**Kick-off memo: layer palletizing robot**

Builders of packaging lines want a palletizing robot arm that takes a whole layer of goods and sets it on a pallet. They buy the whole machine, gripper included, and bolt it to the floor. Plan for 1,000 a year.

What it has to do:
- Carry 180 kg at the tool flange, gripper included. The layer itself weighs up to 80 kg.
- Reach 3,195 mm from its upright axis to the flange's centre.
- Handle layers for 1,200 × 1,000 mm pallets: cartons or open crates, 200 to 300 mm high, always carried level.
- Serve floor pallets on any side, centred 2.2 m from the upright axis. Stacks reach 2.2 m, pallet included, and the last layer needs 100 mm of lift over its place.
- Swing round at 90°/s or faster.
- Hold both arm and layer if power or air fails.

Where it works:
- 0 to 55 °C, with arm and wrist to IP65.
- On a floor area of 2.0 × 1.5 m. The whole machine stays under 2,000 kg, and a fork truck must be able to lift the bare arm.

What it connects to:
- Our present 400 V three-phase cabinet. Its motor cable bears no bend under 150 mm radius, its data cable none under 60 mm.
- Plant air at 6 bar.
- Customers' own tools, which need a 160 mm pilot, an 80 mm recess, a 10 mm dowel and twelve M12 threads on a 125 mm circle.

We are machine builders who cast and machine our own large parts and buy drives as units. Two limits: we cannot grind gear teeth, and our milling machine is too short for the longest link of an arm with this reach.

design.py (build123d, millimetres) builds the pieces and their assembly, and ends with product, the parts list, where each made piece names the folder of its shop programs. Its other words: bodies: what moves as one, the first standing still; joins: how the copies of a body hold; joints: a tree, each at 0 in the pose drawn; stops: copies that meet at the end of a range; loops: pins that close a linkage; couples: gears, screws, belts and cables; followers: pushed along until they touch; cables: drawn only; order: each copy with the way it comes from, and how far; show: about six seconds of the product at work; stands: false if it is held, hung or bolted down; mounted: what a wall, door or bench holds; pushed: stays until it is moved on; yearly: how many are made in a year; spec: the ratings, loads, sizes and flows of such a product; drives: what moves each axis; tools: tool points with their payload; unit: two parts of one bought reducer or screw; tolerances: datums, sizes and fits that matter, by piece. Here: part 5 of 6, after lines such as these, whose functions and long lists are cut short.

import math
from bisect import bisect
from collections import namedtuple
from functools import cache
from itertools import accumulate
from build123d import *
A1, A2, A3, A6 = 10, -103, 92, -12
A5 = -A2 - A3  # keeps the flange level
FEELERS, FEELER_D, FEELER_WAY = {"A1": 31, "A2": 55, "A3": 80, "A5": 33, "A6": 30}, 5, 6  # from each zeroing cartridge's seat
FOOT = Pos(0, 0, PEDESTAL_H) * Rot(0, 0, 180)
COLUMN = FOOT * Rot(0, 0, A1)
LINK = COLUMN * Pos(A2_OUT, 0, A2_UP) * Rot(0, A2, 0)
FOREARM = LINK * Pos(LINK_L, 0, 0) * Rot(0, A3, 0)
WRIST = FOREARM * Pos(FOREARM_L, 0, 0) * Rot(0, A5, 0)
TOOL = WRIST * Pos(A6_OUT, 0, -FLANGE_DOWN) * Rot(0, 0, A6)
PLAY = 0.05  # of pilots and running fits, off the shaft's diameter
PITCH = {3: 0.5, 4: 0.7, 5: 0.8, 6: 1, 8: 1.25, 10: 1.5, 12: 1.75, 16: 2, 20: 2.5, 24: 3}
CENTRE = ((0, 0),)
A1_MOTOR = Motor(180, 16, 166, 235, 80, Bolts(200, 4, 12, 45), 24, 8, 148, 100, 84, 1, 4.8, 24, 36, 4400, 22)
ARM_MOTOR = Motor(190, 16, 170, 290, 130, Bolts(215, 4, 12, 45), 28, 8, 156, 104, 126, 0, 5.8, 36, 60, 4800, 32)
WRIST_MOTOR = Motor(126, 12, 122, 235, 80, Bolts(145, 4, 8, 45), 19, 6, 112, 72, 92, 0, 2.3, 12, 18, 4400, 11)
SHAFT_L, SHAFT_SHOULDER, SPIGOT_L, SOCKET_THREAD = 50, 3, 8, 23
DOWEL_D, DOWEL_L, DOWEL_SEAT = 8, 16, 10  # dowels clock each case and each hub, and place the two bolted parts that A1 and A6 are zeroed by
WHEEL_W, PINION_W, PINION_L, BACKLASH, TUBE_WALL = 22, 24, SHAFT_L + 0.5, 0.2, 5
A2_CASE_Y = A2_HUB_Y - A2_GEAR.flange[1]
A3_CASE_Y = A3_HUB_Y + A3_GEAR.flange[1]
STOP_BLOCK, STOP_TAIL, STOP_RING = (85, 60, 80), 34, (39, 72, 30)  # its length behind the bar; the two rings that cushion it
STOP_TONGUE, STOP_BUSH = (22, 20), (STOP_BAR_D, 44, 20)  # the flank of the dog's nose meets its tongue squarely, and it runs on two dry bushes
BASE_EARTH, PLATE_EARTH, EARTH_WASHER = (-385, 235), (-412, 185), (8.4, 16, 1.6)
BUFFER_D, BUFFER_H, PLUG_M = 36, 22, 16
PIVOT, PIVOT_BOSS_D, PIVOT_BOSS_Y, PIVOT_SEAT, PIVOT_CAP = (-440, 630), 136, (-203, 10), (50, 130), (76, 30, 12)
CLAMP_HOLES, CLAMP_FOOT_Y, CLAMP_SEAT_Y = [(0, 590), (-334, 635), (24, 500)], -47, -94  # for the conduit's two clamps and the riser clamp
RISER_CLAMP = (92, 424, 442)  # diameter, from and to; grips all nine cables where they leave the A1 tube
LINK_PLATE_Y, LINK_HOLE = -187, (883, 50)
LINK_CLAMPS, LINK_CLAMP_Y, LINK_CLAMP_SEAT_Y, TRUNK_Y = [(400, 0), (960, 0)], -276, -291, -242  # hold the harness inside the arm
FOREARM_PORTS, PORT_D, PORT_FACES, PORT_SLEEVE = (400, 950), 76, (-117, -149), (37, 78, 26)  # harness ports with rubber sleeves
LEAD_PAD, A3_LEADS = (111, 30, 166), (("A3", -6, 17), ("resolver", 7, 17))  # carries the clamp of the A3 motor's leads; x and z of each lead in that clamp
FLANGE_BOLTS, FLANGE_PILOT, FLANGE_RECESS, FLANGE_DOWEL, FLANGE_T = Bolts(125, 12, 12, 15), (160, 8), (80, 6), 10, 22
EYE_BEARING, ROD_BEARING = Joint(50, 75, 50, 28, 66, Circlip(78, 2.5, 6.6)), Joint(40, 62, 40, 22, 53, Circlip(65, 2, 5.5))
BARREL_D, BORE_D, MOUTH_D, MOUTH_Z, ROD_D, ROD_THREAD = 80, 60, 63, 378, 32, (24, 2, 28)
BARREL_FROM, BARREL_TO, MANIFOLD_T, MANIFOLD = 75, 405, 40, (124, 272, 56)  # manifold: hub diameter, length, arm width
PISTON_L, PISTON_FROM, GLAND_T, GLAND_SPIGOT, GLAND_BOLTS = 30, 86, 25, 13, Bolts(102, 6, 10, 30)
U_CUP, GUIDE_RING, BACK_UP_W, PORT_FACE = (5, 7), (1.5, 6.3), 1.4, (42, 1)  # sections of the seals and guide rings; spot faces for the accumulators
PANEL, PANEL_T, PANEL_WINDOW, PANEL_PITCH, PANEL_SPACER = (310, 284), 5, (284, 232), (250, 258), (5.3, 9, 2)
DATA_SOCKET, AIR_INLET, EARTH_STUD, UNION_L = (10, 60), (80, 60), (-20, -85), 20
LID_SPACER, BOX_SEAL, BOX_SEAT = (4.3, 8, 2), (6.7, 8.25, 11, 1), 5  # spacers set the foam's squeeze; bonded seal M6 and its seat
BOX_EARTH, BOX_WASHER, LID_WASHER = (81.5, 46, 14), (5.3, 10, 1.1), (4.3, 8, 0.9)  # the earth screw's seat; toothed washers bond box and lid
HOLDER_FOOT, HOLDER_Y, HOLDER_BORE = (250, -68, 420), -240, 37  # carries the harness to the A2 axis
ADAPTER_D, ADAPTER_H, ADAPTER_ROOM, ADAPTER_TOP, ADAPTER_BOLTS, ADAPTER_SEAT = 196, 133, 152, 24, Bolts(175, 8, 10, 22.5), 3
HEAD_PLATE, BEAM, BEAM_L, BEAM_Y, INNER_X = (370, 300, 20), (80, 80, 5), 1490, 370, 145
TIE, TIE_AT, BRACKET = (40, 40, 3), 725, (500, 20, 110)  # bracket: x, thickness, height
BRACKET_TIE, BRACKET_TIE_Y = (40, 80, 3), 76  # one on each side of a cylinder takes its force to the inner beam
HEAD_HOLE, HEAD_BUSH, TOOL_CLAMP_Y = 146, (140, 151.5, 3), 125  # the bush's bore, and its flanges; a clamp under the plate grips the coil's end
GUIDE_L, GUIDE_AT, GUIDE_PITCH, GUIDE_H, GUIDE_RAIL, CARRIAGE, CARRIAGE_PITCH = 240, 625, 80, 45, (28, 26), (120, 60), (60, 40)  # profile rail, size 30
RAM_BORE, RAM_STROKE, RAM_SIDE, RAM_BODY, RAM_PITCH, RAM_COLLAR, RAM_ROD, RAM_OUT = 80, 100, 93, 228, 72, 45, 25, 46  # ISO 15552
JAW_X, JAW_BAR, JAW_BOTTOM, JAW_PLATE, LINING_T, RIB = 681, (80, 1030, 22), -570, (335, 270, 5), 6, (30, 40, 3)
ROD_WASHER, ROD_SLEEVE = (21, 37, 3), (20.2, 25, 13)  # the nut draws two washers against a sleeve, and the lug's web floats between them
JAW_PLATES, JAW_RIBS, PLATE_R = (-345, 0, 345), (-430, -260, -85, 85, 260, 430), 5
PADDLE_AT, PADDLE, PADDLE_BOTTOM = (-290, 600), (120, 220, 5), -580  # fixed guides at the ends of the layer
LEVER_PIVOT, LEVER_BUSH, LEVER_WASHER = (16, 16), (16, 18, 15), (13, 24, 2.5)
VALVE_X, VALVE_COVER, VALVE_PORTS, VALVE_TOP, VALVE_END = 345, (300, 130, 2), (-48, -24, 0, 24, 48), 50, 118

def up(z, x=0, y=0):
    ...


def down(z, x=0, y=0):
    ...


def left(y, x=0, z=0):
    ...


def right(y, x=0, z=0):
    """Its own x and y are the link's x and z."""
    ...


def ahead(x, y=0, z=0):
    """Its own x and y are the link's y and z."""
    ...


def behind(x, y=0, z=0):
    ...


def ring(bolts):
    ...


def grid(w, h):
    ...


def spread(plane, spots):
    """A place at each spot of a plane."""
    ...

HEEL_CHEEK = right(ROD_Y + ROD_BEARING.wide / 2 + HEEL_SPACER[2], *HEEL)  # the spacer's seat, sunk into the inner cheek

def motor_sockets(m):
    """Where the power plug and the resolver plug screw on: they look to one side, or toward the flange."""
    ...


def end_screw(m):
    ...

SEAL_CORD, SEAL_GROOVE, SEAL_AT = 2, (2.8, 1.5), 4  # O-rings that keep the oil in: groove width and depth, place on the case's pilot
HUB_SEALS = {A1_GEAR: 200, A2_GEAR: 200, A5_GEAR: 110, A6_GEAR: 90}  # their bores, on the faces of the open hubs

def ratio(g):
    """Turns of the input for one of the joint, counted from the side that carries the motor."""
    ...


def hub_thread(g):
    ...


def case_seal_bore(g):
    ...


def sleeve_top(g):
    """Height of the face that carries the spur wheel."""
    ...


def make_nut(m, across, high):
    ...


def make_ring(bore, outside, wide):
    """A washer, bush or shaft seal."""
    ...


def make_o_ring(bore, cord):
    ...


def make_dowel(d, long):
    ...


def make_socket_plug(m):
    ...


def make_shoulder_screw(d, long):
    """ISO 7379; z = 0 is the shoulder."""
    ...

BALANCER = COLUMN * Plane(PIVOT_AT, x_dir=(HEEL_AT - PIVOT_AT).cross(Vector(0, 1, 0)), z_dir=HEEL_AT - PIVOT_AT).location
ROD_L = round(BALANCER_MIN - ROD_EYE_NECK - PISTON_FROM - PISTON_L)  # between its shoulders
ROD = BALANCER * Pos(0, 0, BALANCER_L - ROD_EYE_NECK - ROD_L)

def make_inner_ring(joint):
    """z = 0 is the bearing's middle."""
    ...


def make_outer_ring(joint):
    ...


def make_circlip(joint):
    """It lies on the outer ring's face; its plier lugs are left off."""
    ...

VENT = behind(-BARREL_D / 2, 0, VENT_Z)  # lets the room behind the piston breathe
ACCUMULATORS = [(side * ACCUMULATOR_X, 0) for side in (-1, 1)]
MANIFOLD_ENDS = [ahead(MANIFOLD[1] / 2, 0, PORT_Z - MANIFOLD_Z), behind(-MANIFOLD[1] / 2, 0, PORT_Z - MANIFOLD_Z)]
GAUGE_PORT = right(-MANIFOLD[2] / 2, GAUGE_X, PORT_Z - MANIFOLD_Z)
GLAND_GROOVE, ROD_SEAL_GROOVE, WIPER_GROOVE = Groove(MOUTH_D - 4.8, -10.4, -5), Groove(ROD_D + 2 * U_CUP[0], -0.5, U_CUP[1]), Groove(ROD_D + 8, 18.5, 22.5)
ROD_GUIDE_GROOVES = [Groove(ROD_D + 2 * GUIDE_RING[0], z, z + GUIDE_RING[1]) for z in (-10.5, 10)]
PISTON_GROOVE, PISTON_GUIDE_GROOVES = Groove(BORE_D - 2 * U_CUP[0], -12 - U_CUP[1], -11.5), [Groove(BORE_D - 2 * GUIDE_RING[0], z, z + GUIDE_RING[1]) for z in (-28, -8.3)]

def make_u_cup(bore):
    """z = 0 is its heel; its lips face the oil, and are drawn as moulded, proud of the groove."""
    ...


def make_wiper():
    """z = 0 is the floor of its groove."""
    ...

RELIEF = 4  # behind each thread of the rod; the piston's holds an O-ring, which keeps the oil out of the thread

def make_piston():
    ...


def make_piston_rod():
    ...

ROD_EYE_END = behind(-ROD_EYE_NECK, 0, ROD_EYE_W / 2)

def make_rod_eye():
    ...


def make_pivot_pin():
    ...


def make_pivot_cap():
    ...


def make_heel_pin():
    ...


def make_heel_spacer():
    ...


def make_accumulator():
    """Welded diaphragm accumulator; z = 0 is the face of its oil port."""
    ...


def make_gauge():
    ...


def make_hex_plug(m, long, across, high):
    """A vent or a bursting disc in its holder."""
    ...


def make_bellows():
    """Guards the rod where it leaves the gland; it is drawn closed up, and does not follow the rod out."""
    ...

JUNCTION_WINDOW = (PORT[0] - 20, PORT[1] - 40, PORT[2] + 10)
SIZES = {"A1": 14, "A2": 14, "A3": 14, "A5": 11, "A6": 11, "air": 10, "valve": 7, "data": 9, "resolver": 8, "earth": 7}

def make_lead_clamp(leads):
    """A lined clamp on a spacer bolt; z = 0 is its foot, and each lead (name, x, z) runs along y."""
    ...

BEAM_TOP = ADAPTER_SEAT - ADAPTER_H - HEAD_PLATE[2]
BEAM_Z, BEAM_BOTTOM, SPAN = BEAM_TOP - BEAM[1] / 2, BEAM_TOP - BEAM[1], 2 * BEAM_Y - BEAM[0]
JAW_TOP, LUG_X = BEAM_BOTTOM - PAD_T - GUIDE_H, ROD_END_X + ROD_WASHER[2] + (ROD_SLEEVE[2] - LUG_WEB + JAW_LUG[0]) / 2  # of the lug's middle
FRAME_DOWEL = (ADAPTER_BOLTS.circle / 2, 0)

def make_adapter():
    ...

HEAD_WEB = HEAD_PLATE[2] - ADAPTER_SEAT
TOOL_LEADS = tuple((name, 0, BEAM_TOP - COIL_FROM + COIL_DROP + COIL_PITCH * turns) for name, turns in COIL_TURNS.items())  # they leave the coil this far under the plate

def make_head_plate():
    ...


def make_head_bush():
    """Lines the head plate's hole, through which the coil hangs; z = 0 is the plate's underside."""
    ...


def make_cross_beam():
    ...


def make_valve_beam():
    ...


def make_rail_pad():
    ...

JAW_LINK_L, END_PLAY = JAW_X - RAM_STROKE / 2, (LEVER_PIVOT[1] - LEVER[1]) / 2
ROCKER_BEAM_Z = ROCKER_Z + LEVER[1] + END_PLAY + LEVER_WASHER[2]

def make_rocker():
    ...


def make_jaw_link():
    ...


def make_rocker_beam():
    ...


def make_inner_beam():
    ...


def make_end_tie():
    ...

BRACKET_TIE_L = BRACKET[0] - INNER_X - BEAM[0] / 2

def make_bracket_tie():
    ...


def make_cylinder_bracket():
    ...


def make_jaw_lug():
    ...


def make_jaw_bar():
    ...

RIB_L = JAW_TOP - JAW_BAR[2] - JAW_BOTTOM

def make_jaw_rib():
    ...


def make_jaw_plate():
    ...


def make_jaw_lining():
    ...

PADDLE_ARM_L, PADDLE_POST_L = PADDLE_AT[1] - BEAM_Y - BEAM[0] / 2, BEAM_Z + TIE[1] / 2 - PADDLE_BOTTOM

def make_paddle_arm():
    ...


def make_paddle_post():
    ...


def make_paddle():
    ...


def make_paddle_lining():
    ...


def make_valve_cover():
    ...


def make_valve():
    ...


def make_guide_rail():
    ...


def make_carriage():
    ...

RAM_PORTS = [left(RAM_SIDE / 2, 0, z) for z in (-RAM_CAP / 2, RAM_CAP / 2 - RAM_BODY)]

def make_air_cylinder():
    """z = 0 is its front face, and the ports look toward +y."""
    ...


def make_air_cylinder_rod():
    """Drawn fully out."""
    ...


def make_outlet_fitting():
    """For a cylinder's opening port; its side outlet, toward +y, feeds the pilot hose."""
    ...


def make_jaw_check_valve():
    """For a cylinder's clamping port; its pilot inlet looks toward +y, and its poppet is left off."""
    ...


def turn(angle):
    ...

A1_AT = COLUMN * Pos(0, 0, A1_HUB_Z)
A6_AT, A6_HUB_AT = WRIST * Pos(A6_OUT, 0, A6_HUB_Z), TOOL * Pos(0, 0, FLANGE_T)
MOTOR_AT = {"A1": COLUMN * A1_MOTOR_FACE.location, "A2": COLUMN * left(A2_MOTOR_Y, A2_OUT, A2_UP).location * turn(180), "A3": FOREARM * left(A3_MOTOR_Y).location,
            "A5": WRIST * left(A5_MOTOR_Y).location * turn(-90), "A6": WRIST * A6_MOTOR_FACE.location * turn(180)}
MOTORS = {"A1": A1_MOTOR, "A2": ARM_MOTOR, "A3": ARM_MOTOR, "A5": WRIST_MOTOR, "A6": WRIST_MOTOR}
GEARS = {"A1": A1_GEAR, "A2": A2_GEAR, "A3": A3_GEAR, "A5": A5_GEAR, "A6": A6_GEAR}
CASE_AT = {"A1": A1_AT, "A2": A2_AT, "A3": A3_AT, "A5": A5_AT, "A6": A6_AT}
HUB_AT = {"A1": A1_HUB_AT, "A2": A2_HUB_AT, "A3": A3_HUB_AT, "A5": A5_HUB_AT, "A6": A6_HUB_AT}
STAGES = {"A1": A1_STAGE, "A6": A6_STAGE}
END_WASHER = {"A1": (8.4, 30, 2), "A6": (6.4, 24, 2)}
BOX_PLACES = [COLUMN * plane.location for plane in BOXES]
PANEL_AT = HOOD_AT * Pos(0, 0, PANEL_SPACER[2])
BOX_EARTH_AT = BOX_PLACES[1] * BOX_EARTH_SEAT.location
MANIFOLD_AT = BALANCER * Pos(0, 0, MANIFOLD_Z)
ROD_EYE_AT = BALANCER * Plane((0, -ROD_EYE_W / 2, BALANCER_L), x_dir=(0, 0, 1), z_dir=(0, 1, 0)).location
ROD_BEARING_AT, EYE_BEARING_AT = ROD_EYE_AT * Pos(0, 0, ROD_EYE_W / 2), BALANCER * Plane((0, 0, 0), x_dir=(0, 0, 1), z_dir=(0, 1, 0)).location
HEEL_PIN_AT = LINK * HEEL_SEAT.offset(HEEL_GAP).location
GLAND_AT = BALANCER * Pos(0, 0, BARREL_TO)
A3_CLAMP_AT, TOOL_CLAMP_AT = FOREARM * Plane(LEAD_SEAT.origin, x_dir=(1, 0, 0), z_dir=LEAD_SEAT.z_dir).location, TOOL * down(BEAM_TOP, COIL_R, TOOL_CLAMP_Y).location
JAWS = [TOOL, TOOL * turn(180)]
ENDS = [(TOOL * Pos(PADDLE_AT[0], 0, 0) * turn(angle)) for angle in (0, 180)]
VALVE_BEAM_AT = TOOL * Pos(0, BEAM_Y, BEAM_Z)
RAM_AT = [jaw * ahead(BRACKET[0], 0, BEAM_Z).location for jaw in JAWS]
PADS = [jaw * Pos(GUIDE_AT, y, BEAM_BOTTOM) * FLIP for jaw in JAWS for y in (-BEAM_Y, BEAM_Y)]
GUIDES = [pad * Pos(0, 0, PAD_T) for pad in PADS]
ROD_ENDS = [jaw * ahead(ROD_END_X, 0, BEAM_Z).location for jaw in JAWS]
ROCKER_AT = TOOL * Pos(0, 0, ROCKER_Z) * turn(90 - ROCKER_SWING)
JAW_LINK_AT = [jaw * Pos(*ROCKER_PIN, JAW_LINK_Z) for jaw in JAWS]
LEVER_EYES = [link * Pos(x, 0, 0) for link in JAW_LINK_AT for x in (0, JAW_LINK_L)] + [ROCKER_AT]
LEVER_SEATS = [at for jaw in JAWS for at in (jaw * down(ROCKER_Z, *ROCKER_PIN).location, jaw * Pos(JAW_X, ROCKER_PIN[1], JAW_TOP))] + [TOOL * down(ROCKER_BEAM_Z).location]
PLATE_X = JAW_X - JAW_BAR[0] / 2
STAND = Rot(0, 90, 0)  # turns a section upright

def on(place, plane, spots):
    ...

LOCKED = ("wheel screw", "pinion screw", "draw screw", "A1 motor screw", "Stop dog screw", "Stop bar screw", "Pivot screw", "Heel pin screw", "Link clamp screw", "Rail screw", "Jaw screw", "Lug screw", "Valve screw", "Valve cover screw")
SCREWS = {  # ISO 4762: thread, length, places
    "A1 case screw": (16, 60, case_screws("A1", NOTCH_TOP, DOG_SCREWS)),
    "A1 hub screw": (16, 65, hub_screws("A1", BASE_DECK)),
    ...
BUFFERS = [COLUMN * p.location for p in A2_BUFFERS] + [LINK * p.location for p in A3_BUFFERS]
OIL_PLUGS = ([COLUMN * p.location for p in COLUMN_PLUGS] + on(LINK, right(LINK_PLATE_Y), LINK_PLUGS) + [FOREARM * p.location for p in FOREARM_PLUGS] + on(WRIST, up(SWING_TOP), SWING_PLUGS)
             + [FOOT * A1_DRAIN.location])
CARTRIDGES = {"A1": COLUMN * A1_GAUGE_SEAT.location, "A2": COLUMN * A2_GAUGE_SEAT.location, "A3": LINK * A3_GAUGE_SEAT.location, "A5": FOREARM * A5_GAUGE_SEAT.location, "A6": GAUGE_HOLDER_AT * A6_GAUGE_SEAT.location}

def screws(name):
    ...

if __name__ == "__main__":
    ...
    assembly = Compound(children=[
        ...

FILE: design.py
        GLAND_AT * Pos(0, 0, GLAND_GROOVE.z1 - BACK_UP_W) * make_ring(GLAND_GROOVE.d, MOUTH_D, BACK_UP_W),  # Back-up ring-1
        GLAND_AT * down(ROD_SEAL_GROOVE.z1).location * make_u_cup(ROD_D),  # Rod seal-1
        *[GLAND_AT * Pos(0, 0, groove.z0) * make_ring(ROD_D + PLAY, groove.d, GUIDE_RING[1]) for groove in ROD_GUIDE_GROOVES],  # Rod guide ring
        GLAND_AT * Pos(0, 0, WIPER_GROOVE.z0) * make_wiper(),  # Rod wiper-1
        BALANCER * Pos(0, 0, BARREL_TO + GLAND_T - 10) * make_bellows(),  # Bellows-1
        *[at * make_accumulator() for at in on(MANIFOLD_AT, down(PORT_FACE[1]), ACCUMULATORS)],  # Accumulator
        MANIFOLD_AT * MANIFOLD_ENDS[0].location * make_socket_plug(12),  # Filling valve-1
        MANIFOLD_AT * MANIFOLD_ENDS[1].location * make_hex_plug(12, 10, 17, 12),  # Bursting disc-1
        BALANCER * VENT.location * make_hex_plug(6, 7, 10, 6),  # Vent plug-1
        MANIFOLD_AT * GAUGE_PORT.location * make_gauge(),  # Pressure gauge-1
        ROD * make_piston_rod(),  # Piston rod-1
        ROD * make_piston(),  # Piston-1
        ROD * Pos(0, 0, -RELIEF / 2) * make_o_ring(20.5, 3),  # Piston O-ring-1
        ROD * Pos(0, 0, PISTON_GROOVE.z0) * make_u_cup(PISTON_GROOVE.d),  # Piston seal-1
        *[ROD * Pos(0, 0, groove.z0) * make_ring(groove.d, BORE_D - PLAY, GUIDE_RING[1]) for groove in PISTON_GUIDE_GROOVES],  # Piston guide ring
        ROD_EYE_AT * make_rod_eye(),  # Rod eye-1
        ROD_BEARING_AT * make_outer_ring(ROD_BEARING),  # Rod bearing outer ring-1
        ROD_BEARING_AT * make_inner_ring(ROD_BEARING),  # Rod bearing inner ring-1
        ROD_BEARING_AT * make_circlip(ROD_BEARING),  # Rod circlip-1
        COLUMN * left(PIVOT_BOSS_Y[0], *PIVOT).location * make_pivot_pin(),  # Pivot pin-1
        COLUMN * left(PIVOT_BOSS_Y[1] - PIVOT_CAP[1], *PIVOT).location * make_pivot_cap(),  # Pivot cap-1
        HEEL_PIN_AT * make_heel_pin(),  # Heel pin-1
        LINK * HEEL_CHEEK.location * make_heel_spacer(),  # Heel spacer-1
        TOOL * Pos(FLANGE_BOLTS.circle / 2, 0, -10) * make_dowel(FLANGE_DOWEL, 20),  # Tool dowel-1
        TOOL * make_adapter(),  # Gripper adapter-1
        TOOL * Pos(*FRAME_DOWEL, DOWEL_SEAT - DOWEL_L - ADAPTER_H) * make_dowel(DOWEL_D, DOWEL_L),  # Frame dowel-1
        TOOL * Pos(0, 0, BEAM_TOP) * make_head_plate(),  # Head plate-1
        TOOL * Pos(0, 0, BEAM_TOP) * make_head_bush(),  # Head bush-1
        TOOL_CLAMP_AT * make_lead_clamp(TOOL_LEADS),  # Gripper lead clamp-1
        TOOL * Pos(0, -BEAM_Y, BEAM_Z) * make_cross_beam(),  # Cross beam-1
        VALVE_BEAM_AT * make_valve_beam(),  # Valve beam-1
        *[jaw * Pos(INNER_X, 0, BEAM_Z) * turn(90) * make_inner_beam() for jaw in JAWS],  # Inner beam
        *[jaw * Pos(TIE_AT, 0, BEAM_TOP - TIE[1] / 2 - 8) * turn(90) * make_end_tie() for jaw in JAWS],  # End tie
        *[jaw * ahead(BRACKET[0], 0, BEAM_Z - BRACKET[2] / 2).location * make_cylinder_bracket() for jaw in JAWS],  # Cylinder bracket
        *[jaw * Pos(BRACKET[0] - BRACKET_TIE_L / 2, y, BEAM_Z) * make_bracket_tie() for jaw in JAWS for y in (-BRACKET_TIE_Y, BRACKET_TIE_Y)],  # Bracket tie

        *[end * Pos(0, BEAM_Y + BEAM[0] / 2 + PADDLE_ARM_L / 2, BEAM_Z) * turn(90) * make_paddle_arm() for end in ENDS],  # Paddle arm
        *[end * Pos(0, PADDLE_AT[1] + TIE[0] / 2, PADDLE_BOTTOM + PADDLE_POST_L / 2) * STAND * make_paddle_post() for end in ENDS],  # Paddle post
        *[end * right(PADDLE_AT[1], 0, PADDLE_BOTTOM + PADDLE[1] / 2).location * make_paddle() for end in ENDS],  # Paddle
        *[end * right(PADDLE_AT[1] - PADDLE[2], 0, PADDLE_BOTTOM + PADDLE[1] / 2).location * make_paddle_lining() for end in ENDS],  # Paddle lining
        VALVE_BEAM_AT * Pos(VALVE_X, 0, BEAM[1] / 2) * make_valve(),  # Solenoid valve-1
        VALVE_BEAM_AT * make_valve_cover(),  # Valve cover-1
        *[guide * make_guide_rail() for guide in GUIDES],  # Guide rail
        *[pad * make_rail_pad() for pad in PADS],  # Rail pad
        *[guide * Pos(JAW_X - GUIDE_AT, 0, 0) * make_carriage() for guide in GUIDES],  # Carriage
        *[ram * make_air_cylinder() for ram in RAM_AT],  # Air cylinder
        *[ram * make_air_cylinder_rod() for ram in RAM_AT],  # Air cylinder rod
        *[ram * RAM_PORTS[1].location * turn(180) * make_outlet_fitting() for ram in RAM_AT],  # Air fitting
        *[ram * RAM_PORTS[0].location * make_jaw_check_valve() for ram in RAM_AT],  # Jaw check valve
        *[end * Pos(0, 0, z) * make_ring(*ROD_WASHER) for end in ROD_ENDS for z in (0, ROD_WASHER[2] + ROD_SLEEVE[2])],  # Rod washer
        *[end * Pos(0, 0, ROD_WASHER[2]) * make_ring(*ROD_SLEEVE) for end in ROD_ENDS],  # Rod sleeve
        *[end * Pos(0, 0, 2 * ROD_WASHER[2] + ROD_SLEEVE[2]) * make_nut(20, 30, 18) for end in ROD_ENDS],  # Rod nut
        *[jaw * Pos(JAW_X, 0, JAW_TOP) * make_jaw_bar() for jaw in JAWS],  # Jaw bar
        *[jaw * Pos(LUG_X, 0, JAW_TOP) * make_jaw_lug() for jaw in JAWS],  # Jaw lug
        *[jaw * Pos(PLATE_X + RIB[0] / 2, y, JAW_BOTTOM + RIB_L / 2) * STAND * make_jaw_rib() for jaw in JAWS for y in JAW_RIBS],  # Jaw rib
        *[jaw * behind(PLATE_X, y, JAW_BOTTOM + JAW_PLATE[1] / 2).location * make_jaw_plate() for jaw in JAWS for y in JAW_PLATES],  # Jaw plate
        *[jaw * behind(PLATE_X - JAW_PLATE[2], y, JAW_BOTTOM + JAW_PLATE[1] / 2).location * make_jaw_lining() for jaw in JAWS for y in JAW_PLATES],  # Jaw lining
        TOOL * Pos(0, 0, ROCKER_BEAM_Z) * make_rocker_beam(),  # Rocker beam-1
        ROCKER_AT * make_rocker(),  # Rocker-1
        *[link * Pos(JAW_LINK_L / 2, 0, 0) * make_jaw_link() for link in JAW_LINK_AT],  # Jaw link
        *[at * make_ring(*LEVER_BUSH) for at in LEVER_EYES],  # Link bush
        *[at * make_ring(*LEVER_WASHER) for at in LEVER_SEATS],  # Link washer
        *[at * Pos(0, 0, LEVER_WASHER[2]) * make_shoulder_screw(*LEVER_PIVOT) for at in LEVER_SEATS],  # Link pivot
        *screws("A1 case screw"),  # A1 case screw
        *screws("A1 hub screw"),  # A1 hub screw
        *screws("A2 case screw"),  # A2 case screw
        *screws("A2 hub screw"),  # A2 hub screw
        *screws("A3 case screw"),  # A3 case screw
        *screws("A3 hub screw"),  # A3 hub screw
        *screws("A5 case screw"),  # A5 case screw
        *screws("A5 hub screw"),  # A5 hub screw
        *screws("A6 case screw"),  # A6 case screw
        *screws("A6 hub screw"),  # A6 hub screw
        *screws("A1 motor screw"),  # A1 motor screw
        *screws("A2 motor screw"),  # A2 motor screw
        *screws("A3 motor screw"),  # A3 motor screw
        *screws("A5 motor screw"),  # A5 motor screw
        *screws("A6 motor screw"),  # A6 motor screw
        *screws("A1 wheel screw"),  # A1 wheel screw
        *screws("A6 wheel screw"),  # A6 wheel screw
        *screws("A1 pinion screw"),  # A1 pinion screw
        *screws("A6 pinion screw"),  # A6 pinion screw
        *screws("A2 draw screw"),  # A2 draw screw
        *screws("A3 draw screw"),  # A3 draw screw
        *screws("A5 draw screw"),  # A5 draw screw
        *screws("Stop dog screw"),  # Stop dog screw
        *screws("Stop bar screw"),  # Stop bar screw
        *screws("Stop cover screw"),  # Stop cover screw
        *screws("Gauge holder screw"),  # Gauge holder screw
        *screws("Top plate screw"),  # Top plate screw
        *screws("Accessory screw"),  # Accessory screw
        *screws("Link clamp screw"),  # Link clamp screw
        *screws("Gland screw"),  # Gland screw
        *screws("Pivot screw"),  # Pivot screw
        *screws("Heel pin screw"),  # Heel pin screw
        *screws("Junction box screw"),  # Junction box screw
        *screws("Panel screw"),  # Panel screw
        *screws("Socket screw"),  # Socket screw
        *screws("Earth screw"),  # Earth screw
        *screws("Column earth screw"),  # Column earth screw
        *screws("Box earth screw"),  # Box earth screw
        *screws("Box screw"),  # Box screw
        *screws("Board screw"),  # Board screw
        *screws("Lid screw"),  # Lid screw
        *screws("Clamp screw"),  # Clamp screw
        *screws("Tool screw"),  # Tool screw
        *screws("Frame screw"),  # Frame screw
        *screws("Rail screw"),  # Rail screw
        *screws("Cylinder screw"),  # Cylinder screw
        *screws("Jaw screw"),  # Jaw screw
        *screws("Lug screw"),  # Lug screw
        *screws("Valve screw"),  # Valve screw
        *screws("Valve cover screw"),  # Valve cover screw
    ])


# ================================================================ product
def n(name, *numbers):
    """Names of copies: those listed, or all of a kind of screw, or the first."""
    return [f"{name}-{k}" for k in numbers or range(1, len(SCREWS[name][2]) + 1 if name in SCREWS else 2)]


def first(name, count):
    return n(name, *range(1, count + 1))


def at(place, *point):
    return [round(v, 3) for v in (place * Pos(*point or (0, 0, 0))).position]


def way(place, *direction):
    return [round(v, 6) for v in (place * Pos(*direction)).position - place.position]


def made(name, material, finish):
    return {name: {"folder": name.lower().replace(" ", "_"), "material": material, "finish": finish}}


def bought(name, what, material, finish, grams=None, **words):
    return {name: {"bought": what, "material": material, "finish": finish, **({"grams": round(grams)} if grams else {}), **words}}


def threads(plane, spots, d, long, pitch=None, male=False):
    """Threads that run from a plane along its normal."""
    return [{"male": male, "d": d, "pitch": pitch or PITCH[d], "from": at(p), "to": at(p, 0, 0, long)} for p in spread(plane, spots)]


def stud(d, long, pitch=None):
    return threads(down(0), CENTRE, d, long, pitch, True)


ORANGE, BLACK, GREY = "#e2621b paint", "#1d1d1f paint", "#4a4a4c paint"
IRON, CAST_ALU, ALU, SHEET_ALU, STEEL, ALLOY = "ductile iron", "aluminium A356", "aluminium 6061-T6", "aluminium 5052-H32", "structural steel S355", "alloy steel 42CrMo4"
GEAR_STEEL, C45, CAST_STEEL = "case-hardening steel 16MnCr5", "steel C45", "cast steel"
MOTOR_NAME = {A1_MOTOR: "A1 motor", ARM_MOTOR: "Arm motor", WRIST_MOTOR: "Wrist motor"}
MOTOR_COPY = {"A1": 1, "A2": 1, "A3": 2, "A5": 1, "A6": 2}


def motor_pieces(m):
    name, kg = MOTOR_NAME[m], 1000 * m.kg
    what = f"AC servo motor, flange {m.flange}, {m.kw} kW, {m.torque} N m rated, top speed {m.rpm} rpm, with shaft seal, resolver (ratio 0.5), temperature sensor and 24 V brake {m.brake} N m"
    sockets = [t for plane in motor_sockets(m) for t in threads(plane, CENTRE, SOCKET_THREAD, 12, 1, True)]
    return {**bought(f"{name} housing", what, "aluminium", BLACK, 0.17 * kg), **bought(f"{name} cover", what, "aluminium", BLACK, 0.06 * kg, threads=sockets),
            **bought(f"{name} stator", what, "electrical steel", "steel", 0.22 * kg), **bought(f"{name} winding", what, "copper", "copper", 0.15 * kg),
            **bought(f"{name} rotor", what, "steel", "ground steel", 0.27 * kg, threads=threads(up(-SHAFT_SHOULDER - SHAFT_L), CENTRE, end_screw(m), 22)),
            **bought(f"{name} bearing", what, "bearing steel", "ground steel", 0.005 * kg), **bought(f"{name} brake", what, "steel", "blackened steel", 0.1 * kg),
            **bought(f"{name} brake disc", what, "steel", "steel", 0.01 * kg), **bought(f"{name} resolver", what, "steel", "steel", 0.01 * kg),
            **bought(f"{name} O-ring", what, "rubber FKM", "black rubber", 4), **bought(f"{name} shaft seal", what, "rubber FKM", "black rubber", 10)}


def motor_copies(axis):
    """What stands and what turns in the motor of an axis."""
    name, k = MOTOR_NAME[MOTORS[axis]], MOTOR_COPY[axis]
    fixed = [f"{name} {part}-{k}" for part in ("housing", "cover", "stator", "winding", "brake", "resolver", "O-ring", "shaft seal")] + n(f"{name} bearing", 2 * k - 1, 2 * k)
    return fixed, [f"{name} rotor-{k}", f"{name} brake disc-{k}"]


def reducer_pieces(axis):
    g, name, kg = GEARS[axis], f"{axis} reducer", 1000 * GEARS[axis].kg
    what = f"{'hollow ' if g.bore else ''}two-stage cycloidal reducer {g.d} x {g.long}, {ratio(g):g}:1, {g.rated} N m rated, {g.peak} N m peak, with angular-contact main bearings for {g.moment} N m"
    pieces = {**bought(f"{name} case", what, "steel", ORANGE, 0.33 * kg),
              **bought(f"{name} hub", what, "steel", "blackened steel", 0.36 * kg, threads=threads(up(0), ring(g.hub_bolts), g.hub_bolts.m, hub_thread(g))),
              **bought(f"{name} cycloidal disc", what, "bearing steel", "ground steel", 0.075 * kg), **bought(f"{name} crankshaft", what, "steel", "ground steel"),
              **bought(f"{name} crank bearing", what, "bearing steel", "ground steel"), **bought(f"{name} needle bearing", what, "bearing steel", "ground steel", 0.001 * kg),
              **bought(f"{name} main bearing", what, "bearing steel", "ground steel", 0.018 * kg),
              **bought(f"{name} seal", what, "rubber FKM", "black rubber", 0.001 * kg),
              **bought(f"{axis} case O-ring", f"O-ring {case_seal_bore(g)} x {SEAL_CORD}, FKM", "rubber FKM", "black rubber")}
    if g in HUB_SEALS:
        pieces |= bought(f"{axis} hub O-ring", f"O-ring {HUB_SEALS[g]} x {SEAL_CORD}, FKM", "rubber FKM", "black rubber")
    if axis not in STAGES:
        return {**pieces, **bought(f"{name} input gear", what, "steel", "ground steel", 0.012 * kg)}
    bolts = STAGES[axis].bolts
    return {**pieces, **bought(f"{name} input sleeve", what, "steel", "ground steel", 0.03 * kg, threads=threads(down(sleeve_top(g)), ring(bolts), bolts.m, 12)),
            **bought(f"{name} sleeve bearing", what, "bearing steel", "ground steel", 0.003 * kg)}


def reducer_copies(axis):
    """The parts that go with a reducer's case, with its hub, and with its input."""
    name = f"{axis} reducer"
    hub = n(f"{name} hub") + first(f"{name} cycloidal disc", 2) + first(f"{name} crankshaft", 3) + first(f"{name} crank bearing", 6) + first(f"{name} needle bearing", 6)
    case = n(f"{name} case") + first(f"{name} main bearing", 2) + n(f"{name} seal")
    return case, hub + (first(f"{name} sleeve bearing", 2) if axis in STAGES else []), n(f"{name} input sleeve" if axis in STAGES else f"{name} input gear")


CONNECTOR, CONDUIT_SET = "heavy-duty connector, power inlet for 400 V and 24 V DC, size 16B, modular, 9 x 40 A, 20 x 16 A and 12 x 10 A, potted housing and hood", "corrugated conduit NW 70 with an end cuff and two system clamps"
BONDED_SEAL = "bonded seal M6, 6.7 x 11 x 1, nitrile"
GUIDE = f"profile rail and carriage 30, long, {GUIDE_L} long, 47.3 kN"
RAM = f"ISO air cylinder {RAM_BORE} x {RAM_STROKE}, magnetic piston with two reed switches, 3016 N at 6 bar"
PIECES = {name: piece for entry in [
    made("Sole plate", STEEL, BLACK), made("Pedestal wall", "mild steel S235", BLACK), made("Top ring", STEEL, BLACK), made("Top plate", STEEL, BLACK), made("Cable duct", STEEL, GREY),
    made("Long rail", STEEL, BLACK), made("Short rail", STEEL, BLACK), made("Frame tie", STEEL, BLACK), made("Locating pin", ALLOY, "blackened steel"), made("Flattened pin", ALLOY, "blackened steel"),
    made("Base", IRON, "#2c2c2f paint"), made("Rotating column", IRON, ORANGE), made("Link arm", IRON, ORANGE), made("Forearm", CAST_ALU, ORANGE), made("Swing frame", CAST_ALU, ORANGE),
    made("A1 cable tube", C45, "blackened steel"), made("A6 cable tube", C45, "blackened steel"), made("Tool flange", ALLOY, "blackened steel"), made("Gauge holder", ALU, "aluminium"),
    made("Trailing stop", STEEL, BLACK), made("Stop bar", ALLOY, "blackened steel"), made("Stop cover", STEEL, BLACK), made("Stop dog", STEEL, ORANGE),
    made("Junction box", "steel DC01", BLACK), made("Junction hood", "steel DC01", BLACK), made("Connector panel", "mild steel S235", BLACK), made("Panel gasket", "foam", "black rubber"),
    made("Electrical box", CAST_ALU, BLACK), made("Box lid", SHEET_ALU, BLACK), made("Lid gasket", "foam", "black rubber"), made("Resolver board", "FR4", "green"),
    *(made(f"{axis} {gear}", GEAR_STEEL, "steel") for axis in STAGES for gear in ("spur wheel", "pinion")),
    made("Balancer eye", CAST_STEEL, BLACK), made("Balancer barrel", STEEL, BLACK), made("Balancer manifold", STEEL, BLACK), made("Balancer gland", IRON, BLACK),
    made("Piston", IRON, "steel"), made("Piston rod", ALLOY, "chrome"), made("Rod eye", STEEL, BLACK), made("Pivot pin", ALLOY, "blackened steel"), made("Pivot cap", C45, "blackened steel"),
    made("Heel pin", ALLOY, "blackened steel"), made("Heel spacer", C45, "blackened steel"),
    *(made(name, ALU, "aluminium") for name in ("Gripper adapter", "Head plate", "Cross beam", "Valve beam", "Inner beam", "End tie", "Cylinder bracket", "Bracket tie", "Paddle arm", "Paddle post", "Rocker beam", "Rocker", "Jaw link", "Rail pad", "Jaw lug")),
    made("Paddle", SHEET_ALU, "aluminium"), made("Valve cover", SHEET_ALU, "aluminium"), made("Jaw bar", ALU, GREY), made("Jaw rib", ALU, GREY), made("Jaw plate", SHEET_ALU, GREY),
    made("Jaw lining", "rubber NR", "#6b4220 rubber"), made("Paddle lining", "rubber NR", "#6b4220 rubber"),
    *(motor_pieces(m) for m in MOTOR_NAME), *(reducer_pieces(axis) for axis in GEARS),
    *({name: {"bought": f"ISO4762 M{m}x{long}" + ", thread lock" * name.endswith(LOCKED)}} for name, (m, long, _) in SCREWS.items()),
    {"Base bolt": {"bought": "ISO4017 M24x65"}, "Base washer": {"bought": "ISO7089 M24"}, "Rod nut": {"bought": "ISO4032 M20x1.5, thread lock"},
     "Rod washer": {"bought": "ISO7089 M20"}, "Tool dowel": {"bought": "ISO2338 10x20"}, "Earth nut": {"bought": "ISO4032 M8"}, "Clinch nut": {"bought": "CLINCH M5"}, "Link washer": {"bought": "ISO7089 M12"}},
    *({f"{name} dowel": {"bought": f"ISO2338 {DOWEL_D}x{DOWEL_L}"}} for name in ("Case", "Hub", "Frame", "Cover", "Holder")),
    bought("Diamond dowel", f"diamond locating pin {DOWEL_D} x {DOWEL_L}, hardened", "steel", "ground steel"),
    *(bought(f"{name} washer", "toothed contact washer M{}, {} x {} x {}".format(round(size[0]), *size), "steel", "zinc steel") for name, size in (("Earth", EARTH_WASHER), ("Box earth", BOX_WASHER), ("Lid", LID_WASHER))),
    bought("Head bush", f"cable edge bush {HEAD_BUSH[0]} for a plate of {HEAD_WEB}, EPDM", "rubber EPDM", "black rubber"), bought("Rod sleeve", "spacer sleeve {} x {} x {}".format(*ROD_SLEEVE), "steel", "zinc steel"),
    *(bought(f"{axis} tube bush", f"cable edge bush {s.tube - 2 * TUBE_WALL}, EPDM", "rubber EPDM", "black rubber") for axis, s in STAGES.items()),
    *(bought(f"{axis} pinion washer", "shaft end washer {} x {} x {}".format(*END_WASHER[axis]), "steel", "zinc steel") for axis in STAGES),
    *(bought(f"{axis} tube seal", f"rotary shaft seal {s.tube} x {s.seal} x {s.seal_w} with dust lip, FKM", "rubber FKM", "black rubber") for axis, s in STAGES.items()),
    bought("Stop ring", "hollow polyurethane spring {} x {} x {}".format(*STOP_RING), "TPU", "#e8e2d0 plastic"),
    bought("Link pivot", "shoulder screw ISO 7379, 16 x 16, M12, thread lock", "steel", "blackened steel", threads=stud(12, 18)),
    bought("Link bush", "wrapped composite bush {} x {} x {}".format(*LEVER_BUSH), "bronze", "bronze"),
    bought("Stop bush", "wrapped composite bush {} x {} x {}, PTFE-lined, maintenance-free".format(*STOP_BUSH), "bronze", "bronze"),
    bought("Buffer", f"polyurethane stop buffer {BUFFER_D} x {BUFFER_H}, stud M10", "TPU", "#e8e2d0 plastic", 45, threads=stud(10, 14)),
    bought("Oil plug", "magnetic taper plug DIN 906 M16x1.5", "steel", "zinc steel", threads=stud(16, 10.5, 1.5)),
    bought("Drain plug", "magnetic taper plug DIN 906 M8x1", "steel", "zinc steel", threads=stud(8, 10.5, 1)),
    bought("Filling valve", "flush filling check valve, taper thread M12x1.5, 400 bar", "steel", "zinc steel", threads=stud(12, 10.5, 1.5)),
    bought("Bursting disc", "bursting disc 400 bar in a screw plug, taper thread M12x1.5", "steel", "zinc steel", threads=stud(12, 10, 1.5)),
    bought("Vent plug", "sintered vent plug M6", "brass", "brass", threads=stud(6, 7)),
    *(bought(f"{axis} zeroing cartridge", f"gauge cartridge M10 with sprung feeler {long} and protective cap", "steel", "white plastic", 30, threads=stud(10, 10)) for axis, long in FEELERS.items()),
    bought("Link plug", f"blanking plug {LINK_HOLE[1]}, EPDM", "rubber EPDM", "black rubber"),
    bought("Thread cap", "protective screw cap M10", "PA6", "white plastic", 10, threads=stud(10, 10)),
    bought("Power plug", "M23 power plug, 6 poles, 30 A, keyed", "brass", "nickel", 130, threads=threads(up(1), CENTRE, SOCKET_THREAD, 12, 1)),
    bought("Resolver plug", "M23 signal plug, 12 poles, keyed", "brass", "nickel", 100, threads=threads(up(1), CENTRE, SOCKET_THREAD, 12, 1)),
    bought("Motor cable socket", CONNECTOR, "aluminium", "#8d8f90 paint", 300), bought("Motor cable plug", CONNECTOR, "aluminium", "#8d8f90 paint", 450),
    bought("Data connector", "round data connector M24x1.5, socket and plug, keyed, for the 24 V DC supply and RS-485", "brass", "nickel", 140, threads=stud(24, 14, 1.5)),
    bought("Air fitting", "push-in fitting M16x1.5, hose 10, with a side outlet for hose 4", "brass", "nickel", 32, threads=stud(16, 8, 1.5)),
    bought("Jaw check valve", "pilot-operated check valve M16x1.5, hose 10, pilot hose 4, with hand vent", "brass", "nickel", 80, threads=stud(16, 8, 1.5)),
    bought("Air union", "push-in bulkhead union M16x1.5, hose 10", "brass", "nickel", 40, threads=stud(16, UNION_L, 1.5)),
    bought("Terminal block", "terminal block, 10 three-level spring terminals, 32 A 690 V, and an air union, on a carrier", "PA6", "grey plastic", 260),
    bought("Lead grommet", "split cable grommet 40 for three leads, with strain relief, EPDM", "rubber EPDM", "black rubber"),
    *(bought(f"{name} grommet", f"split cable grommet 40 for five cables, with strain relief, EPDM, {name.lower()} side", "rubber EPDM", "black rubber") for name in ("Conduit", "Harness")),
    bought("Bonded seal ring", BONDED_SEAL, "steel", "zinc steel"), bought("Bonded seal lip", BONDED_SEAL, "rubber NBR", "black rubber"),
    bought("Entry plate", "split cable entry plate {} x {} for nine cables, with strain relief, IP65, EPDM".format(*JUNCTION_WINDOW), "rubber EPDM", "black rubber"),
    bought("Panel spacer", "spacer ring M5, {} x {} x {}".format(*PANEL_SPACER), "brass", "nickel"),
    bought("Lid spacer", "spacer ring M4, {} x {} x {}".format(*LID_SPACER), "brass", "nickel"),
    bought("Harness holder", f"lined cable clamp {HOLDER_BORE} on a long spacer bolt M12", "steel", "zinc steel", threads=stud(12, 18)),
    bought("Forearm harness holder", f"lined cable clamp {HOLDER_BORE} on a short spacer bolt M12", "steel", "zinc steel", threads=stud(12, 18)),
    bought("Wrist harness holder", f"lined cable clamp {HOLDER_BORE} on a low spacer bolt M12", "steel", "zinc steel", threads=stud(12, 18)),
    *(bought(f"{name} lead clamp", "lined twin cable clamp {} and {} on a spacer bolt M8".format(*(SIZES[lead[0]] for lead in leads)), "steel", "zinc steel", threads=stud(8, 12))
      for name, leads in (("A3", A3_LEADS), ("Gripper", TOOL_LEADS))),
    bought("Riser clamp", f"split strain-relief clamp {RISER_CLAMP[0]} for nine cables, lined, on a tapped foot M8", "PA6-GF30", "black plastic", threads=threads(left(CLAMP_FOOT_Y, *CLAMP_HOLES[2]), CENTRE, 8, 20)),
    bought("Link clamp", f"lined cable clamp {HOLDER_BORE} on a tapped foot M8", "steel", "zinc steel", threads=threads(up(0), CENTRE, 8, 12)),
    bought("Port sleeve", "cable sleeve {} x {} x {}, EPDM".format(*PORT_SLEEVE), "rubber EPDM", "black rubber"),
    bought("Conduit", CONDUIT_SET, "PA6", "black plastic", 600),
    *(bought(f"{name} conduit clamp", CONDUIT_SET, "PA6-GF30", "black plastic", threads=threads(left(CLAMP_FOOT_Y), [(x, -z)], 8, 20)) for name, (x, z) in zip(("Front", "Rear"), CLAMP_HOLES)),
    *(bought(f"{name} bearing {part} ring", "spherical plain bearing {} x {} x {}, wide inner ring, maintenance-free, sealed".format(*joint), "bearing steel", "ground steel")
      for name, joint in (("Eye", EYE_BEARING), ("Rod", ROD_BEARING)) for part in ("inner", "outer")),
    *(bought(f"{name} circlip", f"bore circlip DIN 472 {joint.d} x {joint.clip.thick}", "spring steel", "blackened steel", flexible=True) for name, joint in (("Eye", EYE_BEARING), ("Rod", ROD_BEARING))),
    bought("Gland O-ring", "O-ring 57.6 x 3, NBR 90 Shore", "rubber NBR", "black rubber"), bought("Piston O-ring", "O-ring 20.5 x 3, NBR 90 Shore", "rubber NBR", "black rubber"),
    bought("Back-up ring", f"split back-up ring {GLAND_GROOVE.d} x {MOUTH_D} x {BACK_UP_W}, PTFE", "PTFE", "white plastic", flexible=True),
    *(bought(f"{name} seal", f"hydraulic {name.lower()} seal {bore} x {bore + 2 * U_CUP[0]} x {U_CUP[1]}, polyurethane u-cup, 400 bar", "TPU", "#2f6fc0 plastic") for name, bore in (("Rod", ROD_D), ("Piston", PISTON_GROOVE.d))),
    *(bought(f"{name} guide ring", f"split guide ring {bore:g} x {bore + 2 * GUIDE_RING[0]:g} x {GUIDE_RING[1]}, bronze-filled PTFE", "PTFE", "#6b4220 plastic", flexible=True)
      for name, bore in (("Rod", ROD_D), ("Piston", PISTON_GUIDE_GROOVES[0].d))),
    bought("Rod wiper", f"rod wiper {ROD_D} x {WIPER_GROOVE.d} x 7, polyurethane", "TPU", "#2f6fc0 plastic"),
    bought("Bellows", "rod bellows 32 x 60 with cuff", "rubber NBR", "black rubber"),
    bought("Accumulator", "hydraulic diaphragm accumulator 0.95 l, 400 bar, M18x1.5 with captive seal, nitrogen", "steel", BLACK, 3000, threads=stud(18, 12, 1.5)),
    bought("Pressure gauge", "back-entry pressure gauge 50, 0 to 400 bar, taper thread M10x1", "steel", "stainless steel", 120, threads=stud(10, 10, 1)),
    bought("Solenoid valve", "pneumatic solenoid valve 5/2, G1/4, 24 V DC 3 W, two coils, on a sub-base with twin outlets, silencers and inlet check valve", "aluminium", "black plastic", 380),
    bought("Guide rail", GUIDE, "bearing steel", "ground steel", 1073), bought("Carriage", GUIDE, "bearing steel", "ground steel", 1160, threads=threads(down(GUIDE_H), grid(*CARRIAGE_PITCH), 8, 10)),
    bought("Air cylinder", RAM, "aluminium", "anodised aluminium", 2600, threads=threads(down(0), grid(RAM_PITCH, RAM_PITCH), 10, 17) + [t for p in RAM_PORTS for t in threads(p, CENTRE, 16, -10, 1.5)]),
    bought("Air cylinder rod", RAM, "steel", "chrome", 1200, threads=threads(up(RAM_OUT + RAM_STROKE), CENTRE, 20, 40, 1.5, True)),
] for name, piece in entry.items()}
PIECES["Piston rod"]["threads"] = [t for plane in (down(-RELIEF), up(ROD_L + RELIEF)) for t in threads(plane, CENTRE, ROD_THREAD[0], ROD_THREAD[2] - RELIEF, ROD_THREAD[1], True)]
PIECES["Piston"]["threads"] = threads(down(-RELIEF), CENTRE, ROD_THREAD[0], PISTON_L - RELIEF, ROD_THREAD[1])
PIECES["Rod eye"]["threads"] = threads(ROD_EYE_END, CENTRE, ROD_THREAD[0], -32, ROD_THREAD[1])

CASE, HUB, INPUT = ({axis: reducer_copies(axis)[k] for axis in GEARS} for k in range(3))
CASE_SEAL, HUB_SEAL = {axis: n(f"{axis} case O-ring") for axis in GEARS}, {axis: n(f"{axis} hub O-ring") for axis, g in GEARS.items() if g in HUB_SEALS}
STATOR, ROTOR = ({axis: motor_copies(axis)[k] for axis in MOTORS} for k in range(2))
PLUGS = {axis: n("Power plug", k) + n("Resolver plug", k) for k, axis in enumerate(MOTORS, 1)}
DRIVE = {axis: STATOR[axis] + PLUGS[axis] + n(f"{axis} motor screw") for axis in MOTORS}
PINION = {axis: n(f"{axis} pinion") + n(f"{axis} pinion washer") + n(f"{axis} pinion screw") for axis in STAGES}
WHEEL = {axis: INPUT[axis] + n(f"{axis} spur wheel") + n(f"{axis} wheel screw") for axis in STAGES}
GRIPPER_FRAME = (n("Head plate") + n("Rocker beam") + n("Cross beam") + n("Valve beam") + first("Bracket tie", 4)
                 + [c for name in ("Inner beam", "End tie", "Cylinder bracket", "Paddle arm", "Paddle post", "Paddle") for c in first(name, 2)])
COPY = {axis: k for k, axis in enumerate(GEARS, 1)}
CASE_DOWEL, HUB_DOWEL = ({axis: n(f"{side} dowel", k) for axis, k in COPY.items()} for side in ("Case", "Hub"))
CASE_FITTINGS = {axis: CASE_SEAL[axis] + CASE_DOWEL[axis] + n(f"{axis} case screw") for axis in GEARS}
HUB_FITTINGS = {axis: HUB_SEAL.get(axis, []) + HUB_DOWEL[axis] + n(f"{axis} hub screw") for axis in GEARS}
GAUGE = {axis: n(f"{axis} zeroing cartridge") for axis in GEARS}
EYE_RINGS, ROD_RINGS = (n(f"{name} bearing outer ring") + n(f"{name} bearing inner ring") for name in ("Eye", "Rod"))


def some(name, k, each):
    """The k-th lot of a piece's copies."""
    return n(name, *range((k - 1) * each + 1, k * each + 1))


def pivots(*numbers):
    return n("Link washer", *numbers) + n("Link pivot", *numbers)


def jaw_copies(k):
    return (n("Jaw bar", k) + n("Jaw lug", k) + some("Jaw rib", k, 6) + some("Jaw plate", k, 3) + some("Jaw lining", k, 3) + some("Jaw screw", k, 8) + some("Carriage", k, 2)
            + some("Lug screw", k, 4) + n("Air cylinder rod", k) + some("Rod washer", k, 2) + n("Rod sleeve", k) + n("Rod nut", k) + pivots(2 * k))


BODIES = {
    "base": n("Base") + HUB["A1"] + HUB_FITTINGS["A1"],
    "column": (n("Rotating column") + CASE["A1"] + CASE_FITTINGS["A1"] + n("A1 tube seal") + n("Stop dog") + n("Stop dog screw") + DRIVE["A1"] + DRIVE["A2"] + HUB["A2"] + HUB_FITTINGS["A2"]
               + n("Buffer", 1, 2) + n("Oil plug", 1, 2) + GAUGE["A1"] + GAUGE["A2"] + n("Accessory screw") + n("Pivot pin") + n("Pivot cap") + n("Pivot screw") + EYE_RINGS[1:]
               + first("Electrical box", 2) + first("Lid gasket", 2) + first("Box lid", 2) + n("Resolver board") + n("Terminal block") + first("Bonded seal ring", 4) + first("Bonded seal lip", 4)
               + first("Lid spacer", 8) + n("Box screw") + n("Board screw") + n("Lid screw") + first("Lid washer", 8) + n("Box earth washer") + n("Box earth screw") + n("Riser clamp")
               + n("Conduit") + n("Front conduit clamp") + n("Rear conduit clamp") + n("Clamp screw") + n("Earth washer", 4, 5) + n("Column earth screw") + n("Harness holder") + first("Lead grommet", 2) + n("Conduit grommet") + n("Harness grommet")),
    "link arm": (n("Link arm") + CASE["A2"] + CASE_FITTINGS["A2"] + HUB["A3"] + HUB_FITTINGS["A3"] + n("Heel pin") + n("Heel spacer") + n("Heel pin screw") + ROD_RINGS[1:] + n("Buffer", 3, 4) + n("Oil plug", 3, 4) + GAUGE["A3"]
                 + first("Link clamp", 2) + n("Link clamp screw") + n("Link plug")),
    "forearm": (n("Forearm") + CASE["A3"] + CASE_FITTINGS["A3"] + DRIVE["A3"] + CASE["A5"] + CASE_FITTINGS["A5"] + some("Oil plug", 2, 4) + GAUGE["A5"] + first("Thread cap", 3)
                + first("Port sleeve", 2) + n("Forearm harness holder") + n("A3 lead clamp")),
    "wrist": (n("Swing frame") + HUB["A5"] + HUB_FITTINGS["A5"] + DRIVE["A5"] + DRIVE["A6"] + CASE["A6"] + CASE_FITTINGS["A6"] + n("A6 tube seal") + n("Oil plug", 9, 10)
              + n("Gauge holder") + first("Holder dowel", 2) + n("Gauge holder screw") + GAUGE["A6"] + n("Wrist harness holder")),
    "flange": (n("Tool flange") + HUB["A6"] + HUB_FITTINGS["A6"] + n("Drain plug") + n("A6 cable tube") + n("A6 tube bush") + n("Tool dowel") + n("Gripper adapter") + n("Tool screw") + n("Frame dowel") + n("Frame screw")
               + GRIPPER_FRAME + first("Paddle lining", 2) + n("Solenoid valve") + n("Valve screw") + n("Valve cover") + n("Valve cover screw") + first("Guide rail", 4) + first("Rail pad", 4) + n("Rail screw")
               + first("Air cylinder", 2) + n("Cylinder screw") + first("Air fitting", 2) + first("Jaw check valve", 2) + pivots(5) + n("Head bush") + n("Gripper lead clamp")),
    "front jaw": jaw_copies(1), "rear jaw": jaw_copies(2), "rocker": n("Rocker") + n("Link bush", 5) + pivots(1, 3),
    "front link": n("Jaw link", 1) + some("Link bush", 1, 2), "rear link": n("Jaw link", 2) + some("Link bush", 2, 2),
    **{f"{axis} rotor": ROTOR[axis] + (PINION[axis] if axis in STAGES else INPUT[axis] + n(f"{axis} draw screw")) for axis in MOTORS},
    **{f"{axis} wheel": WHEEL[axis] for axis in STAGES},
    "balancer": ([c for name in ("eye", "barrel", "manifold", "gland") for c in n(f"Balancer {name}")] + EYE_RINGS[:1] + n("Eye circlip") + n("Gland O-ring") + n("Back-up ring") + n("Rod seal") + first("Rod guide ring", 2)
                 + n("Rod wiper") + n("Bellows") + n("Gland screw") + first("Accumulator", 2) + n("Filling valve") + n("Bursting disc") + n("Vent plug") + n("Pressure gauge")),
    "balancer rod": n("Piston rod") + n("Piston") + n("Piston O-ring") + n("Piston seal") + first("Piston guide ring", 2) + n("Rod eye") + ROD_RINGS[:1] + n("Rod circlip"),
    "trailing stop": n("Trailing stop") + first("Stop bush", 2),
}

X, Y, Z = (1, 0, 0), (0, 1, 0), (0, 0, 1)
POSE = {"A1": A1, "A2": A2, "A3": A3, "A5": A5, "A6": A6}
AXES = {"A1": ("base", "column", A1_AT, Z), "A2": ("column", "link arm", LINK * Pos(0, A2_CASE_Y, 0), Y), "A3": ("link arm", "forearm", FOREARM * Pos(0, A3_CASE_Y, 0), Y),
        "A5": ("forearm", "wrist", WRIST, Y), "A6": ("wrist", "flange", A6_AT, Z)}
MOTOR_ON = {"A1": "column", "A2": "column", "A3": "forearm", "A5": "wrist", "A6": "wrist"}
RATIO = {axis: ratio(g) * (STAGES[axis].wheel / STAGES[axis].pinion if axis in STAGES else 1) for axis, g in GEARS.items()}
INPUT_SENSE = {"A1": -1, "A2": -1, "A3": -1, "A5": 1, "A6": 1}  # an input turns with its hub, and against its case
EFFICIENCY, OIL_BAR = 0.8, 300


def hinge(name, on_body, moves, place, axis, **words):
    return {"name": name, "type": "hinge", "on": on_body, "moves": moves, "at": at(place), "axis": way(place, *axis), **words}


def slide(name, on_body, moves, place, axis, travel):
    return {"name": name, "type": "slide", "on": on_body, "moves": moves, "at": at(place), "axis": way(place, *axis), "range": travel}


def put(copies, place=None, direction=Z, travel=100, **words):
    """A step of assembly: the copies come from that direction of a link's frame."""
    return {"put": copies, **({"from": way(place, *direction), "travel": travel} if place else {}), **words}


def screw_in(name, copies=None, travel=None):
    """Each lot of screws comes in along its own axis."""
    m, long, places = SCREWS[name]
    copies = copies or n(name)
    return put(copies, places[int(copies[0].rpartition("-")[2]) - 1], Z, travel or long + 5)


def each(name, places, numbers, travel=30):
    return [put(n(name, k), places[k - 1], Z, travel) for k in numbers]


def group(name, *steps):
    return {"group": name, "steps": list(steps)}


def back(direction):
    return tuple(-v for v in direction)


def fit_motor(axis):
    """It gets its pinion, or the input gear that comes loose with its reducer, on the bench."""
    place, whole = MOTOR_AT[axis], STATOR[axis] + ROTOR[axis]
    gear = ([put(n(f"{axis} pinion"), place, back(Z), 60), put(n(f"{axis} pinion washer"), place, back(Z), 20), screw_in(f"{axis} pinion screw")] if axis in STAGES
            else [put(INPUT[axis], place, back(Z), 60), screw_in(f"{axis} draw screw")])
    socket = place * motor_sockets(MOTORS[axis])[0].location
    plugs = put(PLUGS[axis], socket, Z, 16) if MOTORS[axis].plugs else put(PLUGS[axis], path=[way(place, 0, 0, -16), way(place, 34, 0, 0), way(place, 0, 0, 160)])
    return [group(f"{axis} motor", put(whole), *gear), put([f"@{axis} motor"], place, Z, {"A1": 420, "A2": 420, "A3": 180, "A5": 180, "A6": 90}[axis]), screw_in(f"{axis} motor screw"), plugs]


def fit_reducer(axis, travel):
    """It gets its O-rings and its spur wheel on the bench, and is screwed into its link by the case."""
    place = CASE_AT[axis]
    bench = [put(CASE[axis] + HUB[axis] + INPUT[axis] * (axis in STAGES)), put(CASE_SEAL[axis], place, Z, 60)]
    bench += [put(HUB_SEAL[axis], place, back(Z), 60)] if axis in HUB_SEAL else []
    bench += [put(n(f"{axis} spur wheel"), place, Z, 20), screw_in(f"{axis} wheel screw")] if axis in STAGES else []
    return [put(CASE_DOWEL[axis], place, back(Z), 20), group(f"{axis} reducer", *bench), put([f"@{axis} reducer"], place, back(Z), travel), screw_in(f"{axis} case screw")]


def hub_dowel(axis):
    return put(HUB_DOWEL[axis], HUB_AT[axis], Z, 30)


def fit_gauge(axis):
    return put(GAUGE[axis], CARTRIDGES[axis], Z, FEELERS[axis] + 2)


def box_steps(k, inside):
    place = BOX_PLACES[k - 1]
    return [put(n("Electrical box", k), place), put(some("Bonded seal ring", k, 2) + some("Bonded seal lip", k, 2), place), screw_in("Box screw", some("Box screw", k, 2)),
            put(n(inside), place), screw_in("Board screw", some("Board screw", k, 4)), put(n("Lid gasket", k), place), put(some("Lid spacer", k, 4), place),
            put(n("Box lid", k), place), put(some("Lid washer", k, 4), place, Z, 20), screw_in("Lid screw", some("Lid screw", k, 4))]

def jaw_steps(k):
    jaw = JAWS[k - 1]
    on_rod = (n("Rod washer", 2 * k - 1), n("Rod sleeve", k), n("Jaw lug", k), n("Rod washer", 2 * k), n("Rod nut", k))
    return [group(f"jaw {k}", put(n("Jaw bar", k)), put(some("Jaw rib", k, 6), jaw, back(Z)), put(some("Jaw plate", k, 3), jaw, back(X)), put(some("Jaw lining", k, 3), jaw, back(X))),
            put(some("Guide rail", k, 2), jaw, back(Z)), screw_in("Rail screw", some("Rail screw", k, 6)), put(some("Carriage", k, 2), jaw, X, 140),
            group(f"cylinder {k}", put(n("Air cylinder", k) + n("Air cylinder rod", k)), *(put(copies, jaw, X, 60) for copies in on_rod)),
            put([f"@cylinder {k}"], jaw, Z, 170), screw_in("Cylinder screw", some("Cylinder screw", k, 4)), put(n("Air fitting", k) + n("Jaw check valve", k), jaw, Z, 20),
            put([f"@jaw {k}"], jaw, back(Z), 150), screw_in("Jaw screw", some("Jaw screw", k, 8)), screw_in("Lug screw", some("Lug screw", k, 4))]


def fit_lever(name, lever, eyes, direction):
    """A bushed lever of the gripper, on its washers and shoulder screws."""
    return [group(name, put([lever]), put(n("Link bush", *eyes), TOOL, Z, 20)), *each("Link washer", LEVER_SEATS, eyes, 10), put([f"@{name}"], TOOL, direction, 60), *each("Link pivot", LEVER_SEATS, eyes, 38)]


# Filling the reducers and the balancer, and drawing in the harness, have no steps of their own
ORDER = [
    put(n("Sole plate")), put(n("Pedestal wall", 1), FOOT), put(n("Pedestal wall", 2), FOOT), put(n("Top ring"), FOOT), put(n("Cable duct"), FOOT, back(X)), put(first("Frame tie", 2), FOOT, Z, 150),
    put(first("Long rail", 2), FOOT, Z, 150), put(first("Short rail", 2), FOOT, Z, 150), put(n("Top plate"), FOOT), screw_in("Top plate screw"), put(n("Locating pin") + n("Flattened pin"), FOOT, Z, 40),
    group("turntable",
          put(n("Rotating column")), put(n("A1 tube seal"), COLUMN, back(Z), 80), *fit_reducer("A1", 80),
          put(n("Stop dog"), COLUMN, back(Z), 70), screw_in("Stop dog screw"),
          group("base", put(n("Base")), hub_dowel("A1"), put(n("A1 cable tube"), FOOT, Z, 60), put(n("A1 tube bush", 1), FOOT, back(Z), 30), put(n("A1 tube bush", 2), FOOT, Z, 20), *each("Oil plug", OIL_PLUGS, (11,)),
                group("trailing stop", put(n("Trailing stop")), put(n("Stop bush", 1), FOOT, Y, 25), put(n("Stop bush", 2), FOOT, back(Y), 25)),
                put(first("Stop ring", 2), FOOT), put(["@trailing stop"], FOOT), put(n("Stop bar"), FOOT, Y, 330),
                put(n("Cover dowel") + n("Diamond dowel"), FOOT, Z, 20), put(n("Stop cover"), FOOT), screw_in("Stop bar screw"), screw_in("Stop cover screw")),
          put(["@base"], FOOT, back(Z), 260), screw_in("A1 hub screw")),
    put(["@turntable"], FOOT),
    *(put(some(name, k, 2), path=[way(FOOT, 0, 0, lift), way(FOOT, x, y, 0)]) for name, lift in (("Base washer", 20), ("Base bolt", 70)) for k, (x, y) in enumerate(grid(400, 400), 1)),
    *box_steps(1, "Resolver board"), *box_steps(2, "Terminal block"), put(n("Box earth washer"), BOX_EARTH_AT, Z, 20), screw_in("Box earth screw"),
    put(n("Lead grommet", 1) + n("Conduit grommet"), COLUMN, Y, 12), put(n("Lead grommet", 2) + n("Harness grommet"), COLUMN, back(Y), 12),
    group("junction box", put(n("Junction hood")), put(first("Clinch nut", 4), PANEL_AT, back(Z), 10), put(n("Junction box"), FOOT, X, 300)), put(["@junction box"], FOOT, back(X), 200), screw_in("Junction box screw", travel=220),
    put(n("Entry plate"), FOOT, back(X), 230), put(n("Panel gasket"), PANEL_AT), put(first("Panel spacer", 4), PANEL_AT),
    group("panel", put(n("Connector panel")), put(n("Motor cable socket"), PANEL_AT), screw_in("Socket screw"), put(n("Data connector") + n("Air union") + n("Earth washer"), PANEL_AT),
          screw_in("Earth screw", n("Earth screw", 1)), put(n("Earth nut"), PANEL_AT, back(Z), 15)),
    put(["@panel"], PANEL_AT), screw_in("Panel screw"), put(n("Motor cable plug"), PANEL_AT), put(n("Earth washer", 2, 3, 4, 5), FOOT, Z, 20), screw_in("Earth screw", n("Earth screw", 2, 3)), screw_in("Column earth screw"),
    put(n("Riser clamp"), path=[way(COLUMN, 0, 20, 0), way(COLUMN, 0, 0, 450)]), *fit_motor("A1"), *each("Buffer", BUFFERS, (1, 2)), *each("Oil plug", OIL_PLUGS, (1, 2)), fit_gauge("A1"), screw_in("Accessory screw"), hub_dowel("A2"),
    put(n("Conduit") + n("Front conduit clamp") + n("Rear conduit clamp"), COLUMN, Z, 450), screw_in("Clamp screw"), put(n("Harness holder"), COLUMN, back(Y), 60),
    group("link arm", put(n("Link arm")), *fit_reducer("A2", 120), *each("Oil plug", OIL_PLUGS, (3, 4)), *each("Buffer", BUFFERS, (3, 4)), hub_dowel("A3"), put(n("Link plug"), LINK, Y, 20),
          *(put(n("Link clamp", k), path=[way(LINK, 0, 10, 0), way(LINK, -LINK_CLAMPS[k - 1][0], 0, 0), way(LINK, 0, -120, 0)]) for k in (2, 1)), screw_in("Link clamp screw")),
    put(["@link arm"], LINK, back(Y), 200), screw_in("A2 hub screw"), *fit_motor("A2"), fit_gauge("A2"),
